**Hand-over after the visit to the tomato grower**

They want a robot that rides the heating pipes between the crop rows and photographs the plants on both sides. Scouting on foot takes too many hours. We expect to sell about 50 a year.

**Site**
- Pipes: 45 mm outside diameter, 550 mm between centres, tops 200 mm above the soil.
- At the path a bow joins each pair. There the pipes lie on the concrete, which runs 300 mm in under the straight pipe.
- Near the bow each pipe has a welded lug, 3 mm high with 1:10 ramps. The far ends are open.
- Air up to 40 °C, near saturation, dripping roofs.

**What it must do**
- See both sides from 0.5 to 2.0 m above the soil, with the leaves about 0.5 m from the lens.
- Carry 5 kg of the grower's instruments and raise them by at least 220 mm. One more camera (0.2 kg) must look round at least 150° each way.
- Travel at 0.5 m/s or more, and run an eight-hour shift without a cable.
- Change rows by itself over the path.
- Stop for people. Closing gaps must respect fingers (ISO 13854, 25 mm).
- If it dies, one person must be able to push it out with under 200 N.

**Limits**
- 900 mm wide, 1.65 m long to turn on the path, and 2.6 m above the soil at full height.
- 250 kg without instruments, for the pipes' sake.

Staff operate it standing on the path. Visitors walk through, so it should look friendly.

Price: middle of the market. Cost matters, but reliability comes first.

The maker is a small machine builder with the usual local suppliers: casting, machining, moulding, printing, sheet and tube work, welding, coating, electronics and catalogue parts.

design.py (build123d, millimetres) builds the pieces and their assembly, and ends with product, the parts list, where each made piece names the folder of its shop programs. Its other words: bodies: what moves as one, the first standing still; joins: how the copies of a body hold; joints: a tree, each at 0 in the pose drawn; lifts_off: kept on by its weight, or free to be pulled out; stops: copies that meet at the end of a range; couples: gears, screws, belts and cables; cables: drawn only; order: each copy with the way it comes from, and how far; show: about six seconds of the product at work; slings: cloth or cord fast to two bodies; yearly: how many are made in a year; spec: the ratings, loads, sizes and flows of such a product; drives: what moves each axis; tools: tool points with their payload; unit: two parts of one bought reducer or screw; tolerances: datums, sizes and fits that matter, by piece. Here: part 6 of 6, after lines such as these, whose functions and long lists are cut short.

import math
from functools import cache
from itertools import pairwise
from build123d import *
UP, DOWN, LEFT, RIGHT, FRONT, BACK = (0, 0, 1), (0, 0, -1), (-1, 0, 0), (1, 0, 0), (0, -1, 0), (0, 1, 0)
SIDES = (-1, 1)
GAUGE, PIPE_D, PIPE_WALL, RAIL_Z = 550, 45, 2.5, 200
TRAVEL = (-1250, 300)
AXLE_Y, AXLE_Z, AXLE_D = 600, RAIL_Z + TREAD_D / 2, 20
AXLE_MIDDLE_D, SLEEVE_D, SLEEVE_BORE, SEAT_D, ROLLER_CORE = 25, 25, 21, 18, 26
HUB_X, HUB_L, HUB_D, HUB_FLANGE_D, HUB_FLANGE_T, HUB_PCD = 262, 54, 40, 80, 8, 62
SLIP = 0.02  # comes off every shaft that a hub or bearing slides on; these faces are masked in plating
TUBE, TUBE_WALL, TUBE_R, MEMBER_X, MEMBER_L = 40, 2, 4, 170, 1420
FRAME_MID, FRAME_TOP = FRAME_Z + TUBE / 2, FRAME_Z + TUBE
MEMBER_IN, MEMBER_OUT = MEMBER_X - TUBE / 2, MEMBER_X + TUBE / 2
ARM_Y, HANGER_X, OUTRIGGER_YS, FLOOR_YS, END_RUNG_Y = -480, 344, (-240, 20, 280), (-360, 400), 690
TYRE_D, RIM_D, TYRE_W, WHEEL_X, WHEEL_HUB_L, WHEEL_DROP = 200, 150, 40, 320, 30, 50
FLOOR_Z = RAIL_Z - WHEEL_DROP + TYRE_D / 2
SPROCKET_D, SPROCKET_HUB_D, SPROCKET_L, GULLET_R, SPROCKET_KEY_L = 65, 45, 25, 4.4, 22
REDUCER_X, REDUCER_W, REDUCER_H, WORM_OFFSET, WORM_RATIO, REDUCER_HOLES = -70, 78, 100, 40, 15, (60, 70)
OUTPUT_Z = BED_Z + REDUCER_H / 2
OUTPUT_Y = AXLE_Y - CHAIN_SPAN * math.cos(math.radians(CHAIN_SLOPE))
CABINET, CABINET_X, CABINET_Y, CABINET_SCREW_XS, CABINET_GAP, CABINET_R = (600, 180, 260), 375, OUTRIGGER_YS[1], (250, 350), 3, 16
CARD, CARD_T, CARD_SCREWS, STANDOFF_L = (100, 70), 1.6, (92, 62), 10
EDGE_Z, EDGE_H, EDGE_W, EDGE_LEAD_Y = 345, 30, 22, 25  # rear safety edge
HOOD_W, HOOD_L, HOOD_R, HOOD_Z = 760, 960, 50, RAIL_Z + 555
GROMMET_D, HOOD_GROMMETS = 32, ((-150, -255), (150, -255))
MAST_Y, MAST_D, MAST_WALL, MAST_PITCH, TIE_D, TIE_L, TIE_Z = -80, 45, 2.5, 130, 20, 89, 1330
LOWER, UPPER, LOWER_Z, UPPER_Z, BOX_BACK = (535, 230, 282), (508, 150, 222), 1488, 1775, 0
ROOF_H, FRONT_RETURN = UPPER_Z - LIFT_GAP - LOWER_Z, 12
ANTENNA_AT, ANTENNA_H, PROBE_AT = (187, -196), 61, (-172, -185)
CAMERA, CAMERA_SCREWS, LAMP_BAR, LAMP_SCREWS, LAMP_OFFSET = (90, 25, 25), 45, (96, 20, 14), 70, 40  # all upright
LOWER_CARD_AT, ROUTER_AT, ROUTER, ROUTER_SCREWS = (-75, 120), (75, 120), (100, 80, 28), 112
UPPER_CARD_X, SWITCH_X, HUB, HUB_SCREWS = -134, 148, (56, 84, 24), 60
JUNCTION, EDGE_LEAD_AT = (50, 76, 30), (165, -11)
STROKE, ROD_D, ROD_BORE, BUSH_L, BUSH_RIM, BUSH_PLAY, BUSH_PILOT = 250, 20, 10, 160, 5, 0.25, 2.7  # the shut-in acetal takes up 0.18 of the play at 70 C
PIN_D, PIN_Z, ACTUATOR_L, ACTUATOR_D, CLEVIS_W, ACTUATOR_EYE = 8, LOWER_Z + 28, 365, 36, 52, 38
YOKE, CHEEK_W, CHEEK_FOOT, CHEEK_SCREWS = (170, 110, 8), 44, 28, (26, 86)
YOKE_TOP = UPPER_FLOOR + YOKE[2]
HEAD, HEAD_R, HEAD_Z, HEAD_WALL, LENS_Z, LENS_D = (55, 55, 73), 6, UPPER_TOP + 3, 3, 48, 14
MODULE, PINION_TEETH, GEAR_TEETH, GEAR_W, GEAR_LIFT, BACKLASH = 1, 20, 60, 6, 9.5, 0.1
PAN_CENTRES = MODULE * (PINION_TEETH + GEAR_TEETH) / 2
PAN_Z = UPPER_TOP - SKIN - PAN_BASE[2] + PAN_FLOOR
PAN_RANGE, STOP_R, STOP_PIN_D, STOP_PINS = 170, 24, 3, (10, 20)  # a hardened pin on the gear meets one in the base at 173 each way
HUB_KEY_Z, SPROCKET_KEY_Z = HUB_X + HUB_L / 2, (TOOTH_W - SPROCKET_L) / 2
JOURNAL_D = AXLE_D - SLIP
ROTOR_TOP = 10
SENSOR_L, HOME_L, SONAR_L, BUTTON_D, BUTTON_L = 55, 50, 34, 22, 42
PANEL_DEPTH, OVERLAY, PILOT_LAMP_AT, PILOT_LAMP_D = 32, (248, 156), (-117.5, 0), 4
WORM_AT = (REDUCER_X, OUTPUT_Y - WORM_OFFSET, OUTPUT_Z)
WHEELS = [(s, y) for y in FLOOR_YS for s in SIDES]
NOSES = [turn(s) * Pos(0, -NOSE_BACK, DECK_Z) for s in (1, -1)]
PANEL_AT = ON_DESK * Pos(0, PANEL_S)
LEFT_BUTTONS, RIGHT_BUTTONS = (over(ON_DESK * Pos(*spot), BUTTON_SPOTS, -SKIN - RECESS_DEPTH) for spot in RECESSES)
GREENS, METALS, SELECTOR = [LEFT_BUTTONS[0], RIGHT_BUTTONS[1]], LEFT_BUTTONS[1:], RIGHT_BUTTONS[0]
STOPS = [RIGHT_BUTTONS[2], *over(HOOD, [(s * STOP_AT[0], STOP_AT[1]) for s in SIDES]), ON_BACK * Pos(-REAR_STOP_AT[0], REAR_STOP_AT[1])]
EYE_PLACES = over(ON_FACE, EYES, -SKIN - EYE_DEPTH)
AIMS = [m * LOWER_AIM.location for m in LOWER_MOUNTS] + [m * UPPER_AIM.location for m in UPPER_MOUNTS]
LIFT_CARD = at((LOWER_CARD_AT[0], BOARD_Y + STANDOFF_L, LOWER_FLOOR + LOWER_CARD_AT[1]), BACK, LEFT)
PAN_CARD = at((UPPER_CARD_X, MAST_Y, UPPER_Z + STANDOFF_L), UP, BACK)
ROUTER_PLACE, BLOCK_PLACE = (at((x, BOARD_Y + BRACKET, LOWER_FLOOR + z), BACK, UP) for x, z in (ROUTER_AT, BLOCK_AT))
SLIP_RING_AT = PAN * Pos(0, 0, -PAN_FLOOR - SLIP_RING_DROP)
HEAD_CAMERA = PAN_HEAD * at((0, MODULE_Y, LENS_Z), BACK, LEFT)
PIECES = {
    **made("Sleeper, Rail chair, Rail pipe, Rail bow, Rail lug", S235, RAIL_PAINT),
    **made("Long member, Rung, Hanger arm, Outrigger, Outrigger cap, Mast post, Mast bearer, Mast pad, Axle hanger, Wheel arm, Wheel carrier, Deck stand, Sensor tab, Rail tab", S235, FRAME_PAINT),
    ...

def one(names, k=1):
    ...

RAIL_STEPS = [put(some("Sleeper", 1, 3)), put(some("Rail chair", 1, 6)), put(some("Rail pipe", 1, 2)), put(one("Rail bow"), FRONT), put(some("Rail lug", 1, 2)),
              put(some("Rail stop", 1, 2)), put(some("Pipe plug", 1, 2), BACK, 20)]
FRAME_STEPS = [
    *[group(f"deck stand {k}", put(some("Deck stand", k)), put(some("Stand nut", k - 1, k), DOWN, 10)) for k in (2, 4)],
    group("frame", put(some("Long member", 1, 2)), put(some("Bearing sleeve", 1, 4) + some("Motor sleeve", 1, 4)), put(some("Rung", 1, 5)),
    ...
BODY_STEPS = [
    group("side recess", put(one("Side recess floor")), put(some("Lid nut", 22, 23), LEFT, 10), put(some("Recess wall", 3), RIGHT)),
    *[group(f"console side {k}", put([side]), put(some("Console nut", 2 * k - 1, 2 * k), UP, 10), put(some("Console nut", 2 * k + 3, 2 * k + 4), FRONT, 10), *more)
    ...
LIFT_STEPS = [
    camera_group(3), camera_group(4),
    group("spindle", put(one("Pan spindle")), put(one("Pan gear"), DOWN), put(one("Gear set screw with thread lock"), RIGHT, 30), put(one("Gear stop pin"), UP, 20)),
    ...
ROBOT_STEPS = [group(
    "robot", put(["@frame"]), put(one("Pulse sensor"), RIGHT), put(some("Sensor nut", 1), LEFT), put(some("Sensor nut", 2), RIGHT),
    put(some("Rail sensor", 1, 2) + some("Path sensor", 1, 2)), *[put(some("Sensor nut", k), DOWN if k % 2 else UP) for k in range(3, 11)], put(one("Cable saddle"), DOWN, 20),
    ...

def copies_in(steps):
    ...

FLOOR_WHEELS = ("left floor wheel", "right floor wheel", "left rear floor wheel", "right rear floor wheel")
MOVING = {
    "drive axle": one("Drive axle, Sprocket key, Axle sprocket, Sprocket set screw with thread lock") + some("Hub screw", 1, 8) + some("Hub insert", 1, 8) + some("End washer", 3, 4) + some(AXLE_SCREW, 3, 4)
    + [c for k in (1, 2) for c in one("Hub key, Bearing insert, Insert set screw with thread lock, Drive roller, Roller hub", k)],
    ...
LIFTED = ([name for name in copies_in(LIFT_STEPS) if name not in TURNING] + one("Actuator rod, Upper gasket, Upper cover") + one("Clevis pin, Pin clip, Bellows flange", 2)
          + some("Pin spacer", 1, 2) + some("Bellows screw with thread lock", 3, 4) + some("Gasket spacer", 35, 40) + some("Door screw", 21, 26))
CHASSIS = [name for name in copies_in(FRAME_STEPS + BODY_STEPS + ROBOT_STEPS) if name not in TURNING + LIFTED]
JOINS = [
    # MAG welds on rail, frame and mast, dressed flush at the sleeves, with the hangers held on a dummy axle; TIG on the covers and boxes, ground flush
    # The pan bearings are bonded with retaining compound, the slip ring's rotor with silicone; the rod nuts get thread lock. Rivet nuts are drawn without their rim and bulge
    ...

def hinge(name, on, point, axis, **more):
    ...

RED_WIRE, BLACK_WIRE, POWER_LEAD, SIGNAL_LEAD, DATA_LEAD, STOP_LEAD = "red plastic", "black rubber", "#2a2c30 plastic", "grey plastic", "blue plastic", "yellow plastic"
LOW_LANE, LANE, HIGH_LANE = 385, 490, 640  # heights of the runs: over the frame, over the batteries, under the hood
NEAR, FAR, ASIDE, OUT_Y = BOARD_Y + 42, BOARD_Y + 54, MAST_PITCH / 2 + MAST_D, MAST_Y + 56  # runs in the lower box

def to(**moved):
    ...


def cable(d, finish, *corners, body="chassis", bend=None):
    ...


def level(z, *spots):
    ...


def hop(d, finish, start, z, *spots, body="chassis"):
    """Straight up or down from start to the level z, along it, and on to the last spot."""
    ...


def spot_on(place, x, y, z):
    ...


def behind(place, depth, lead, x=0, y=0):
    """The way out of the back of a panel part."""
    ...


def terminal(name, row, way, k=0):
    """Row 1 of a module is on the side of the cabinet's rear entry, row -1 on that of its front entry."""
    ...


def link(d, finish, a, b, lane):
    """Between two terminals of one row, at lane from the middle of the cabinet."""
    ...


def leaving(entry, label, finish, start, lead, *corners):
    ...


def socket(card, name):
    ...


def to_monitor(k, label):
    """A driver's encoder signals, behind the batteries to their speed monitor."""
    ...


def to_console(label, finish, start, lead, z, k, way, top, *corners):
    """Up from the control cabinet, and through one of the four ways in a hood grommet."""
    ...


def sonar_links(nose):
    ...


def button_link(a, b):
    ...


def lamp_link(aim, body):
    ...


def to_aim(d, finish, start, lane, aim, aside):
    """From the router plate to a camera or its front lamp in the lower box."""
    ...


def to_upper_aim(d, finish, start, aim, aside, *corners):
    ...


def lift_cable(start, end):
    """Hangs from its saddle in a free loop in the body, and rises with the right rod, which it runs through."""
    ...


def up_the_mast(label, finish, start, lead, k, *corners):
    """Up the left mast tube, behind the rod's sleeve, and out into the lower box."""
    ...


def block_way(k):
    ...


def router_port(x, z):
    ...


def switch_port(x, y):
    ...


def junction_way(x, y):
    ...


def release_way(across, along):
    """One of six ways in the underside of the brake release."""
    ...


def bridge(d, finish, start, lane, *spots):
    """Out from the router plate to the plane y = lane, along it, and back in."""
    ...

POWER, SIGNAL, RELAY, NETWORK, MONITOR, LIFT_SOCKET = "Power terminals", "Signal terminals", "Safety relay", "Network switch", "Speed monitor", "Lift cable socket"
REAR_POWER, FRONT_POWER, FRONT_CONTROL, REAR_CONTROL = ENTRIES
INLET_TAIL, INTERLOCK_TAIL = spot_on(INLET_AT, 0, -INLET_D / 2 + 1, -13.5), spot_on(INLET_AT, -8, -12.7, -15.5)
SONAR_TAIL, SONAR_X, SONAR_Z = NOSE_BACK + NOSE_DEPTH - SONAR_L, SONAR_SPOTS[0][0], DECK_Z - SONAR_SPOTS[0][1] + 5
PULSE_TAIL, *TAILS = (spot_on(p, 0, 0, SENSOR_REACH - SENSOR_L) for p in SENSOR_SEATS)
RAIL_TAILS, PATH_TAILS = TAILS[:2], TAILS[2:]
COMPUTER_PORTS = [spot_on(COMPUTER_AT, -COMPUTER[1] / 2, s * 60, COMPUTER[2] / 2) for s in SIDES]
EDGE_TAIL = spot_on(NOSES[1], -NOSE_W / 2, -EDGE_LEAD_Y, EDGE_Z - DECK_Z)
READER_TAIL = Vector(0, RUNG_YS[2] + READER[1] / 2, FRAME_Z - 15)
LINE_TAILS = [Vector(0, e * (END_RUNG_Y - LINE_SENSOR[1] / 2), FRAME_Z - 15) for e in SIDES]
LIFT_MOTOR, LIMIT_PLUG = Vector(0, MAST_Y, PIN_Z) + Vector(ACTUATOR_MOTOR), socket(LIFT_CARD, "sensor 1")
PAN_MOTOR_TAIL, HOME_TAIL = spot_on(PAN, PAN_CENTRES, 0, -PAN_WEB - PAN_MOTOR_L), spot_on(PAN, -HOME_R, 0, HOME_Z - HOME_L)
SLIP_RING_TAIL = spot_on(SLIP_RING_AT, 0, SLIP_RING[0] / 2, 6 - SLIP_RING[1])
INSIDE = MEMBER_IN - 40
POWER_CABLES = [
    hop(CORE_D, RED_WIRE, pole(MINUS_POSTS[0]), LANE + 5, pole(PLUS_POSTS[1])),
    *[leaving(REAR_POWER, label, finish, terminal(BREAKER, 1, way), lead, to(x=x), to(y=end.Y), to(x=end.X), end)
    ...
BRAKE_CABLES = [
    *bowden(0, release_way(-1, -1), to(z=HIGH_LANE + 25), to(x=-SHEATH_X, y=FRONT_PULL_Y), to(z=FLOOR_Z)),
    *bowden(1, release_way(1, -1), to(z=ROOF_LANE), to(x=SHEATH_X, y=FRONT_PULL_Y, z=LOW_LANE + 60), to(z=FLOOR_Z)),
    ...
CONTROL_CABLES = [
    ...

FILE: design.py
    to_console("stop back", STOP_LEAD, terminal(RELAY, -1, 3), 23, HIGH_LANE + 10, 1, 2, 850, *behind(STOPS[0], BUTTON_L, 30, 5)[::-1]),
    leaving(REAR_CONTROL, "edge", STOP_LEAD, terminal(RELAY, 1, 7), 18, to(x=EDGE_TAIL.X - 28, y=FLOOR_YS[1], z=LOW_LANE), to(y=EDGE_TAIL.Y), to(z=EDGE_Z), EDGE_TAIL),
    leaving(REAR_CONTROL, "stop", STOP_LEAD, terminal(RELAY, 1, 6), 90, to(z=HIGH_LANE - 60), *behind(STOPS[3], BUTTON_L, 28)[::-1]),
    leaving(FRONT_CONTROL, "release", STOP_LEAD, terminal(RELAY, -1, 8), CABINET_Y - CABINET[0] / 2 - release_way(1, 1).Y, release_way(1, 1) - Vector(0, 0, 100), release_way(1, 1)),
    *[to_monitor(k, label) for k, label in enumerate(("front speed", "rear speed", "rail speed"))],
    *[link(3, STOP_LEAD, a, b, 66) for a, b in pairwise([terminal(RELAY, -1, 10), *[terminal(MONITOR, -1, 2, k) for k in range(3)]])],
    leaving(FRONT_CONTROL, "interlock", STOP_LEAD, terminal(RELAY, -1, 4), 155, to(z=LOW_LANE + 50), to(x=INTERLOCK_TAIL.X), to(y=INTERLOCK_TAIL.Y), INTERLOCK_TAIL),
    *sonar_links(NOSES[0]), *sonar_links(NOSES[1]),
    leaving(FRONT_CONTROL, "sonars", SIGNAL_LEAD, terminal(RELAY, -1, 5), 85, to(z=SONAR_Z), to(x=SONAR_X), to(y=-SONAR_TAIL)),
    leaving(REAR_CONTROL, "sonars", SIGNAL_LEAD, terminal(RELAY, 1, 5), 50, to(z=SONAR_Z), to(x=SONAR_X), to(y=SONAR_TAIL)),
    leaving(FRONT_CONTROL, "rail", SIGNAL_LEAD, terminal(RELAY, -1, 6), 150, to(z=LOW_LANE - 15), to(x=-MEMBER_X), to(y=-END_RUNG_Y), to(x=RAIL_TAILS[0].X), RAIL_TAILS[0]),
    leaving(REAR_CONTROL, "rail", SIGNAL_LEAD, terminal(RELAY, 1, 4), 40, to(x=MEMBER_IN - 10, y=FLOOR_YS[1]), to(y=END_RUNG_Y - 60, z=LOW_LANE - 15), to(y=END_RUNG_Y), to(x=RAIL_TAILS[1].X), RAIL_TAILS[1]),
    leaving(FRONT_CONTROL, "path", SIGNAL_LEAD, terminal(RELAY, -1, 9), 170, to(z=LOW_LANE), to(x=PATH_TAILS[0].X, y=PATH_TAILS[0].Y), PATH_TAILS[0]),
    leaving(REAR_CONTROL, "path", SIGNAL_LEAD, terminal(RELAY, 1, 8), 180, to(x=PATH_TAILS[1].X, y=AXLE_Y), to(y=PATH_TAILS[1].Y), PATH_TAILS[1]),
    leaving(FRONT_CONTROL, "pulse", SIGNAL_LEAD, terminal(RELAY, -1, 7), 110, to(z=FRAME_TOP + 6), to(x=-INSIDE), to(y=PULSE_TAIL.Y), to(z=PULSE_TAIL.Z), PULSE_TAIL),
    # The console
    to_console("computer", POWER_LEAD, terminal("Converter", -1, 2), 23, HIGH_LANE + 20, 0, 2, HOOD_Z + 35, *level(HOOD_Z + 35, COMPUTER_PORTS[0]), COMPUTER_PORTS[0]),
    to_console("computer data", DATA_LEAD, terminal(NETWORK, -1, 1), 23, HIGH_LANE - 10, 1, 0, HOOD_Z + 35, *level(HOOD_Z + 35, COMPUTER_PORTS[1]), COMPUTER_PORTS[1]),
    to_console("panel data", DATA_LEAD, terminal(NETWORK, -1, 2), 23, HIGH_LANE - 2, 1, 1, 995, *behind(PANEL_AT, PANEL_DEPTH, 45, 60, 50)[::-1]),
    to_console("panel", POWER_LEAD, terminal(SIGNAL, -1, 1), 20, HIGH_LANE - 30, 0, 3, 995, *behind(PANEL_AT, PANEL_DEPTH, 45, -60, 50)[::-1]),
    to_console("buttons", SIGNAL_LEAD, terminal("PLC", -1, 3), 24, HIGH_LANE + 30, 1, 3, 900, *behind(GREENS[1], BUTTON_L, 40, 0, -4)[::-1]),
    *[button_link(a, b) for a, b in ((SELECTOR, GREENS[1]), *pairwise(LEFT_BUTTONS))],
    cable(4, SIGNAL_LEAD, *behind(SELECTOR, BUTTON_L, 22, 0, 5), *behind(LEFT_BUTTONS[0], BUTTON_L, 22, 0, 5)[::-1]),
    to_console("eyes", POWER_LEAD, terminal("PLC", -1, 5), 33, HIGH_LANE + 38, 0, 1, HOOD_Z + 50, (HOOD_GROMMETS[0][0], -HOOD_L / 2 + 40, HOOD_Z + 50), *behind(EYE_PLACES[0], 26, 20, -4)[::-1]),
    cable(4, POWER_LEAD, *behind(EYE_PLACES[0], 26, 20, 4), *behind(EYE_PLACES[1], 26, 20)[::-1]),
    # Tag reader and line sensors
    leaving(FRONT_CONTROL, "reader", SIGNAL_LEAD, terminal(SIGNAL, -1, 2), 22, to(z=LOW_LANE + 15), to(x=0), to(y=READER_TAIL.Y + 25), to(z=READER_TAIL.Z), READER_TAIL),
    leaving(FRONT_CONTROL, "line", SIGNAL_LEAD, terminal(SIGNAL, -1, 3), 120, to(z=FRAME_TOP + 12), to(x=0), to(y=LINE_TAILS[0].Y + 18), to(z=LINE_TAILS[0].Z), LINE_TAILS[0]),
    leaving(REAR_CONTROL, "line", SIGNAL_LEAD, terminal(SIGNAL, 1, 8), 25, to(x=INSIDE, y=FLOOR_YS[1] - 10), to(y=LINE_TAILS[1].Y - 15), to(x=0), to(z=LINE_TAILS[1].Z), LINE_TAILS[1]),
]

MAST_CABLES = [
    up_the_mast("mast", POWER_LEAD, terminal(SIGNAL, -1, 5), 50, -1, to(y=OUT_Y), to(x=-ASIDE), to(y=MAST_Y - 30), block_way(1) + Vector(0, 35), block_way(1)),
    up_the_mast("mast bus", SIGNAL_LEAD, terminal("PLC", -1, 7), 64, 0, to(y=OUT_Y + 7), to(x=-ASIDE - 8), to(y=MAST_Y - 30), socket(LIFT_CARD, "host") + Vector(0, 25), socket(LIFT_CARD, "host")),
    up_the_mast("mast data", DATA_LEAD, terminal(NETWORK, -1, 3), 57, 1, to(y=OUT_Y), to(x=ASIDE), to(y=MAST_Y - 30), router_port(35, -25) + Vector(0, 25), router_port(35, -25)),
    bridge(4, POWER_LEAD, block_way(6), NEAR, socket(LIFT_CARD, "supply")), bridge(4, SIGNAL_LEAD, socket(LIFT_CARD, "field"), NEAR, block_way(3)),
    bridge(4, POWER_LEAD, block_way(5), NEAR + 6, (router_port(-35, -25).X, block_way(5).Z), router_port(-35, -25)),
    cable(4, SIGNAL_LEAD, block_way(2), to(y=PROBE_AT[1]), to(x=PROBE_AT[0]), to(z=LOWER_Z + 24)),
    cable(5, POWER_LEAD, socket(LIFT_CARD, "motor"), socket(LIFT_CARD, "motor") + Vector(0, 22), *level(LIFT_MOTOR.Z + 40, socket(LIFT_CARD, "motor") + Vector(0, 22), LIFT_MOTOR), LIFT_MOTOR),
    cable(4, SIGNAL_LEAD, socket(LIFT_CARD, "encoder"), to(y=LIFT_MOTOR.Y), to(x=-ACTUATOR_D / 2)),
    cable(3, SIGNAL_LEAD, LIMIT_PLUG, *level(LIMIT_PLUG.Z, (LIMIT_PLUG.X, NEAR), (0, NEAR), (0, LIFT_MOTOR.Y - ACTUATOR_D / 2))),
    hop(3, BLACK_WIRE, spot_on(ROUTER_PLACE, ROUTER[1] / 2, 35, ROUTER[2] / 2), LOWER_Z + 205, (*ANTENNA_AT, LOWER_Z + ROOF_H - 18)),
    *[to_aim(5, DATA_LEAD, router_port(s * 12, 25), FAR, AIMS[k], 0) for k, s in enumerate(SIDES)],
    *[to_aim(3, POWER_LEAD, socket(LIFT_CARD, f"lamps {2 - k}"), NEAR, AIMS[k], s * LAMP_OFFSET) for k, s in enumerate(SIDES)],
    *[lamp_link(aim, "chassis" if k < 2 else "upper box") for k, aim in enumerate(AIMS)],
    lift_cable(terminal(LIFT_SOCKET, -1, 2), junction_way(-14, 0)),
    cable(5, DATA_LEAD, junction_way(0, 28), switch_port(0, 28), body="upper box"), cable(4, POWER_LEAD, junction_way(14, -18), switch_port(14, -18), body="upper box"),
    *[cable(4, finish, junction_way(x, 15), to(z=z), to(y=-14), to(x=socket(PAN_CARD, name).X), to(y=socket(PAN_CARD, name).Y), socket(PAN_CARD, name), body="upper box")
      for finish, x, z, name in ((POWER_LEAD, -12, UPPER_Z + 165, "supply"), (SIGNAL_LEAD, 12, UPPER_Z + 158, "host"))],
    cable(4, STOP_LEAD, (*EDGE_LEAD_AT, UPPER_Z), to(z=UPPER_Z + 140), to(y=MAST_Y), to(z=junction_way(0, 0).Z), body="upper box"),
    *[cable(4, finish, socket(PAN_CARD, name), *level(z, socket(PAN_CARD, name), (socket(PAN_CARD, name).X, -UPPER[1] + 14), (PAN_CENTRES + dx, -UPPER[1] + 14), PAN_MOTOR_TAIL + Vector(dx, 0)),
            PAN_MOTOR_TAIL + Vector(dx, 0), body="upper box") for finish, name, z, dx in ((POWER_LEAD, "motor", UPPER_Z + 85, 5), (SIGNAL_LEAD, "encoder", UPPER_Z + 95, -4))],
    hop(3, SIGNAL_LEAD, socket(PAN_CARD, "sensor 1"), HOME_TAIL.Z - 20, HOME_TAIL, body="upper box"),
    to_upper_aim(3, POWER_LEAD, socket(PAN_CARD, "lamps 1"), AIMS[2], LAMP_OFFSET),
    to_upper_aim(3, POWER_LEAD, socket(PAN_CARD, "lamps 2"), AIMS[3], -LAMP_OFFSET, to(x=-ASIDE, y=-24), to(x=SWITCH_X + 10)),
    to_upper_aim(5, DATA_LEAD, switch_port(10, 5), AIMS[3], 0),
    to_upper_aim(5, DATA_LEAD, switch_port(0, -30), AIMS[2], 0, to(x=ASIDE - 30, y=-UPPER[1] + 12), to(x=-ASIDE)),
    cable(3, DATA_LEAD, switch_port(-15, 35), to(z=SLIP_RING_TAIL.Z), to(x=0), SLIP_RING_TAIL, body="upper box"),
    cable(3, DATA_LEAD, spot_on(SLIP_RING_AT, 0, 0, ROTOR_TOP), to(z=HEAD_Z + 30), spot_on(HEAD_CAMERA, 0, -8, CARD_T), body="pan head"),
]

PAN_RATIO = GEAR_TEETH / PINION_TEETH

product = {
    "name": "Greenhouse pipe-rail inspection robot",
    "yearly": 50,
    "pieces": PIECES,
    "bodies": {"rail": copies_in(RAIL_STEPS), "chassis": CHASSIS, "upper box": LIFTED, **MOVING},
    "joins": JOINS,
    "joints": [
        # Toward the bow the range is that of this length of rail, simplified. The robot runs the whole row, and enters and leaves it over the bow, which lies on the path:
        # the front floor wheels bear before the idle rollers run out of pipe, and the rear ones before the drive rollers do, so two driven and braked wheels always bear
        {"name": "travel", "type": "slide", "on": "rail", "moves": "chassis", "at": [0, 0, RAIL_Z], "axis": list(BACK), "range": list(TRAVEL), "lifts_off": True},
        hinge("reducer output", "chassis", (0, OUTPUT_Y, OUTPUT_Z), RIGHT), hinge("armature", "chassis", WORM_AT, UP), hinge("drive axle", "chassis", (0, AXLE_Y, AXLE_Z), RIGHT),
        *[hinge(f"{hand} idle roller", "chassis", (s * GAUGE / 2, -AXLE_Y, AXLE_Z), RIGHT) for s, hand in ((-1, "left"), (1, "right"))],
        *[hinge(name, "chassis", (s * WHEEL_X, y, FLOOR_Z), RIGHT) for name, (s, y) in zip(FLOOR_WHEELS, WHEELS)],
        {"name": "lift", "type": "slide", "on": "chassis", "moves": "upper box", "at": [0, MAST_Y, UPPER_Z], "axis": list(UP), "range": [0, STROKE]},
        hinge("pan head", "upper box", (0, MAST_Y, PAN_Z), UP, range=[-PAN_RANGE, PAN_RANGE]), hinge("pan pinion", "upper box", (PAN_CENTRES, MAST_Y, PAN_Z), UP),
    ],
    "stops": [*[{"joint": "lift", "at": end, "between": ["Actuator rod-1", "Lift actuator-1"]} for end in (0, STROKE)],
              {"joint": "travel", "at": TRAVEL[1], "between": ["Safety edge-1", "Rail stop-1"]}],
    "slings": [["Lift bellows-1", "chassis", "upper box"]],
    "couples": [
        {"follows": "armature", "drive": "reducer output", "ratio": WORM_RATIO, "between": ["Armature and worm-1", "Reducer output-1"], "unit": True},
        {"follows": "drive axle", "drive": "reducer output", "between": ["Axle sprocket-1", "Motor sprocket-1"], "belt": "Chain-1"},
        {"follows": "travel", "drive": "drive axle", "between": ["Rail pipe-1", "Drive roller-1"], "friction": True},
        {"follows": "left idle roller", "drive": "travel", "between": ["Idle roller-1", "Rail pipe-1"], "friction": True},
        {"follows": "right idle roller", "drive": "travel", "between": ["Idle roller-2", "Rail pipe-2"], "friction": True},
        {"follows": "pan pinion", "drive": "pan head", "ratio": -PAN_RATIO, "between": ["Pan pinion-1", "Pan gear-1"]},
    ],
    "drives": [
        {"joint": "reducer output", "by": ["Rail motor-1", "Armature and worm-1"], "rated": 13, "peak": 28, "speed": 600, "brake": True},
        # Turning on the spot takes 28 N m at each wheel, at a friction of 0.7
        *[{"joint": name, "by": one("Floor motor, Floor gearbox shaft", k), "rated": 40, "peak": 60, "speed": 225, "brake": True} for k, name in enumerate(FLOOR_WHEELS, 1)],
        # The lift has no brake but its self-locking screw
        {"joint": "lift", "by": ["Lift actuator-1", "Actuator rod-1"], "rated": 300, "peak": 450, "speed": 20, "brake": True},
        {"joint": "pan head", "by": ["Pan motor-1", "Pan motor shaft-1"], "rated": 1, "peak": 2, "speed": 30},
    ],
    "tools": [{"on": "Camera head-1", "at": [0, MAST_Y - HEAD[1] / 2, HEAD_Z + LENS_Z], "payload_kg": 0.2},
              {"on": "Lift yoke-1", "at": [0, MAST_Y + YOKE[1] / 2, YOKE_TOP], "payload_kg": 5}],
    # Rails: battery 24 V 72 Ah, through the 40 A breaker and the main switch to the fused power terminals.
    #   A 60 A fuse on each battery's plus post covers the link and both leads: a short draws about 1.5 kA, which they clear long before the 0.6 s that the cores bear.
    #   The inlet charges with 16 A through its own 20 A breaker, on the battery's side of the main switch, so the robot charges switched off.
    #   Drive 24 V, 40 A, behind two contactors in series; the precharge relay, fed with the first one's coil, bridges the second for a second before it closes. It feeds the rail driver
    #   (25 A; motor 10 A rated, 21 A peak), two floor drivers (15 A a wheel, held to 34 A in all by the PLC), and with 4 A the lift and pan cards with their lamps.
    #   Control 24 V, 10 A, at the signal terminals: PLC, safety relay, switches, touch panel, router and probe. The feed between the cabinets and the mast's cables carry both rails.
    #   12 V, 8 A from the converter: computer. 5 V, 1 A on each card: controller and encoder. PoE from router and camera switch: five cameras.
    # Rail motor, its brake and its encoder: three cables to the rail driver. Floor motors with brake and encoder: one hybrid cable each. Drivers: CAN from the PLC.
    # Safety relay: one channel to each contactor's coil, and no reset unless both mirror contacts have closed; travel, lift and pan lose their supply, and the brakes close.
    #   Each on an input of its own: the three front stop buttons in series, the rear one, the rear edge, the lift's edge, the interlocks of inlet and brake release, the pulse sensor,
    #   two rail sensors, two path sensors, and the break outputs of the four range sensors at each end.
    #   Speed: each driver loops its encoders through to a speed monitor, so all five motors are watched, on rail and path. The front and rear wheel of each side check each other,
    #   and on the rail so do rail motor and pulse sensor; a mismatch, as from a dead channel, is a stop.
    #   From 0.63 m/s the robot slides 230 mm at a friction of 0.2. The PLC slows it to 0.1 m/s 1 m before an obstacle, from which it stops in 13 mm, within the edge's stroke;
    #   the relay stops it either way if it is faster at 0.5 m, or nearer than 0.15 m. Holding a green button lets it back away at 0.1 m/s from an edge or obstacle, or raises the lift.
    #   A tag and the encoder's count end the row. If they miss, the rail stops are such an obstacle, and they hold the robot with its drive axle 300 short of the pipes' ends.
    #   The monitors count the way from the bow, and allow 0.15 m/s within 1 m of it; from that the robot stops in 21 mm, and its sensors lead the axles by 90.
    #   Rail or path: a path sensor finds floor at the tyres' level, 148 below it, but not the ground under the rail. The relay mutes the rail sensor of one end only while
    #   that end's path sensor finds floor. Neither pipe nor floor under an end is a stop, and so is a sensor that has not switched in the last row change.
    # Brake release: five lined Bowden cables pull about 15 N at each floor brake and 40 N at the rail brake; with their friction the handle takes about 0.9 N m.
    #   The robot is then pushed with about 80 N on the rail and 130 N on the path.
    # PLC: buttons, selector, eye lamps, and on an RS-485 bus the range sensors, the tag reader and two line sensors, which follow a floor line to the bow.
    # Lift card: actuator (bridge, limited to 1.1 A), its encoder and limit switch, four lamps, climate probe. Pan card: pan motor, its encoder, home sensor, four lamps. Both are conformally coated.
    # Supply, RS-485 and Ethernet go up the left mast tube; one hybrid cable through the right rod feeds the upper box, and a slip ring the head.
    #   It starts at the lift cable socket, from which a patch lead takes its Ethernet to the network switch's fifth port, and a jumper its other cores to the signal terminals.
    #   It ends in the junction box, which gives the camera switch its Ethernet and, by a lead of its own, 0.5 A of the control rail.
    # No cable crosses the batteries but their own. The runs are tied to frame and duct every 200 mm; the ties are left out
    "cables": POWER_CABLES + BRAKE_CABLES + CONTROL_CABLES + MAST_CABLES,
    "order": RAIL_STEPS + FRAME_STEPS + BODY_STEPS + LIFT_STEPS + ROBOT_STEPS,
    "show": [
        {"move": {"reducer output": -480, **dict.fromkeys(FLOOR_WHEELS, 300)}, "seconds": 1.4},
        {"move": {"lift": STROKE, "pan head": 90}, "light": True, "seconds": 1.4},
        {"move": {"pan head": -90}, "seconds": 1},
        {"move": {"reducer output": -960, "lift": 100}, "seconds": 1.2},
        {"move": {"reducer output": 0, "lift": 0, "pan head": 0, **dict.fromkeys(FLOOR_WHEELS, 0)}, "seconds": 2},
    ],
    "tolerances": {
        **{name: {"general": "ISO 2768-mK", "datums": [[0, SPROCKET_HUB_D / 2 - 4, 0]], "features": [{"at": [0, 0, SPROCKET_L - 4], "size": "H8"}]} for name in ("Axle sprocket", "Motor sprocket")},
        "Roller hub": {"general": "ISO 2768-mK", "datums": [[0, HUB_D / 2 - 4, 0]], "features": [{"at": [0, 0, HUB_L / 2], "size": "H8"}]},
        "Idle axle": {"general": "ISO 2768-mK", "datums": [[0, AXLE_MIDDLE_D / 2, 0]], "features": [{"at": [0, JOURNAL_D / 2, s * GAUGE / 2], "size": "h7"} for s in SIDES]},
        "Drive axle": {"general": "ISO 2768-mK", "datums": [[0, JOURNAL_D / 2, MEMBER_X]], "features": [{"at": [0, (SEAT_D - SLIP) / 2, s * HUB_KEY_Z], "size": "h7"} for s in SIDES]}},
    # The mass is an estimate: 195 kg for the robot, and 26 kg for the length of rail under it. With four floor drives and two cabinets the robot comes to about 223 kg.
    "spec": {"grams": 221000, "volts": 24, "watts": 150, "run_hours": 8, "use": "greenhouse, humid"},
}
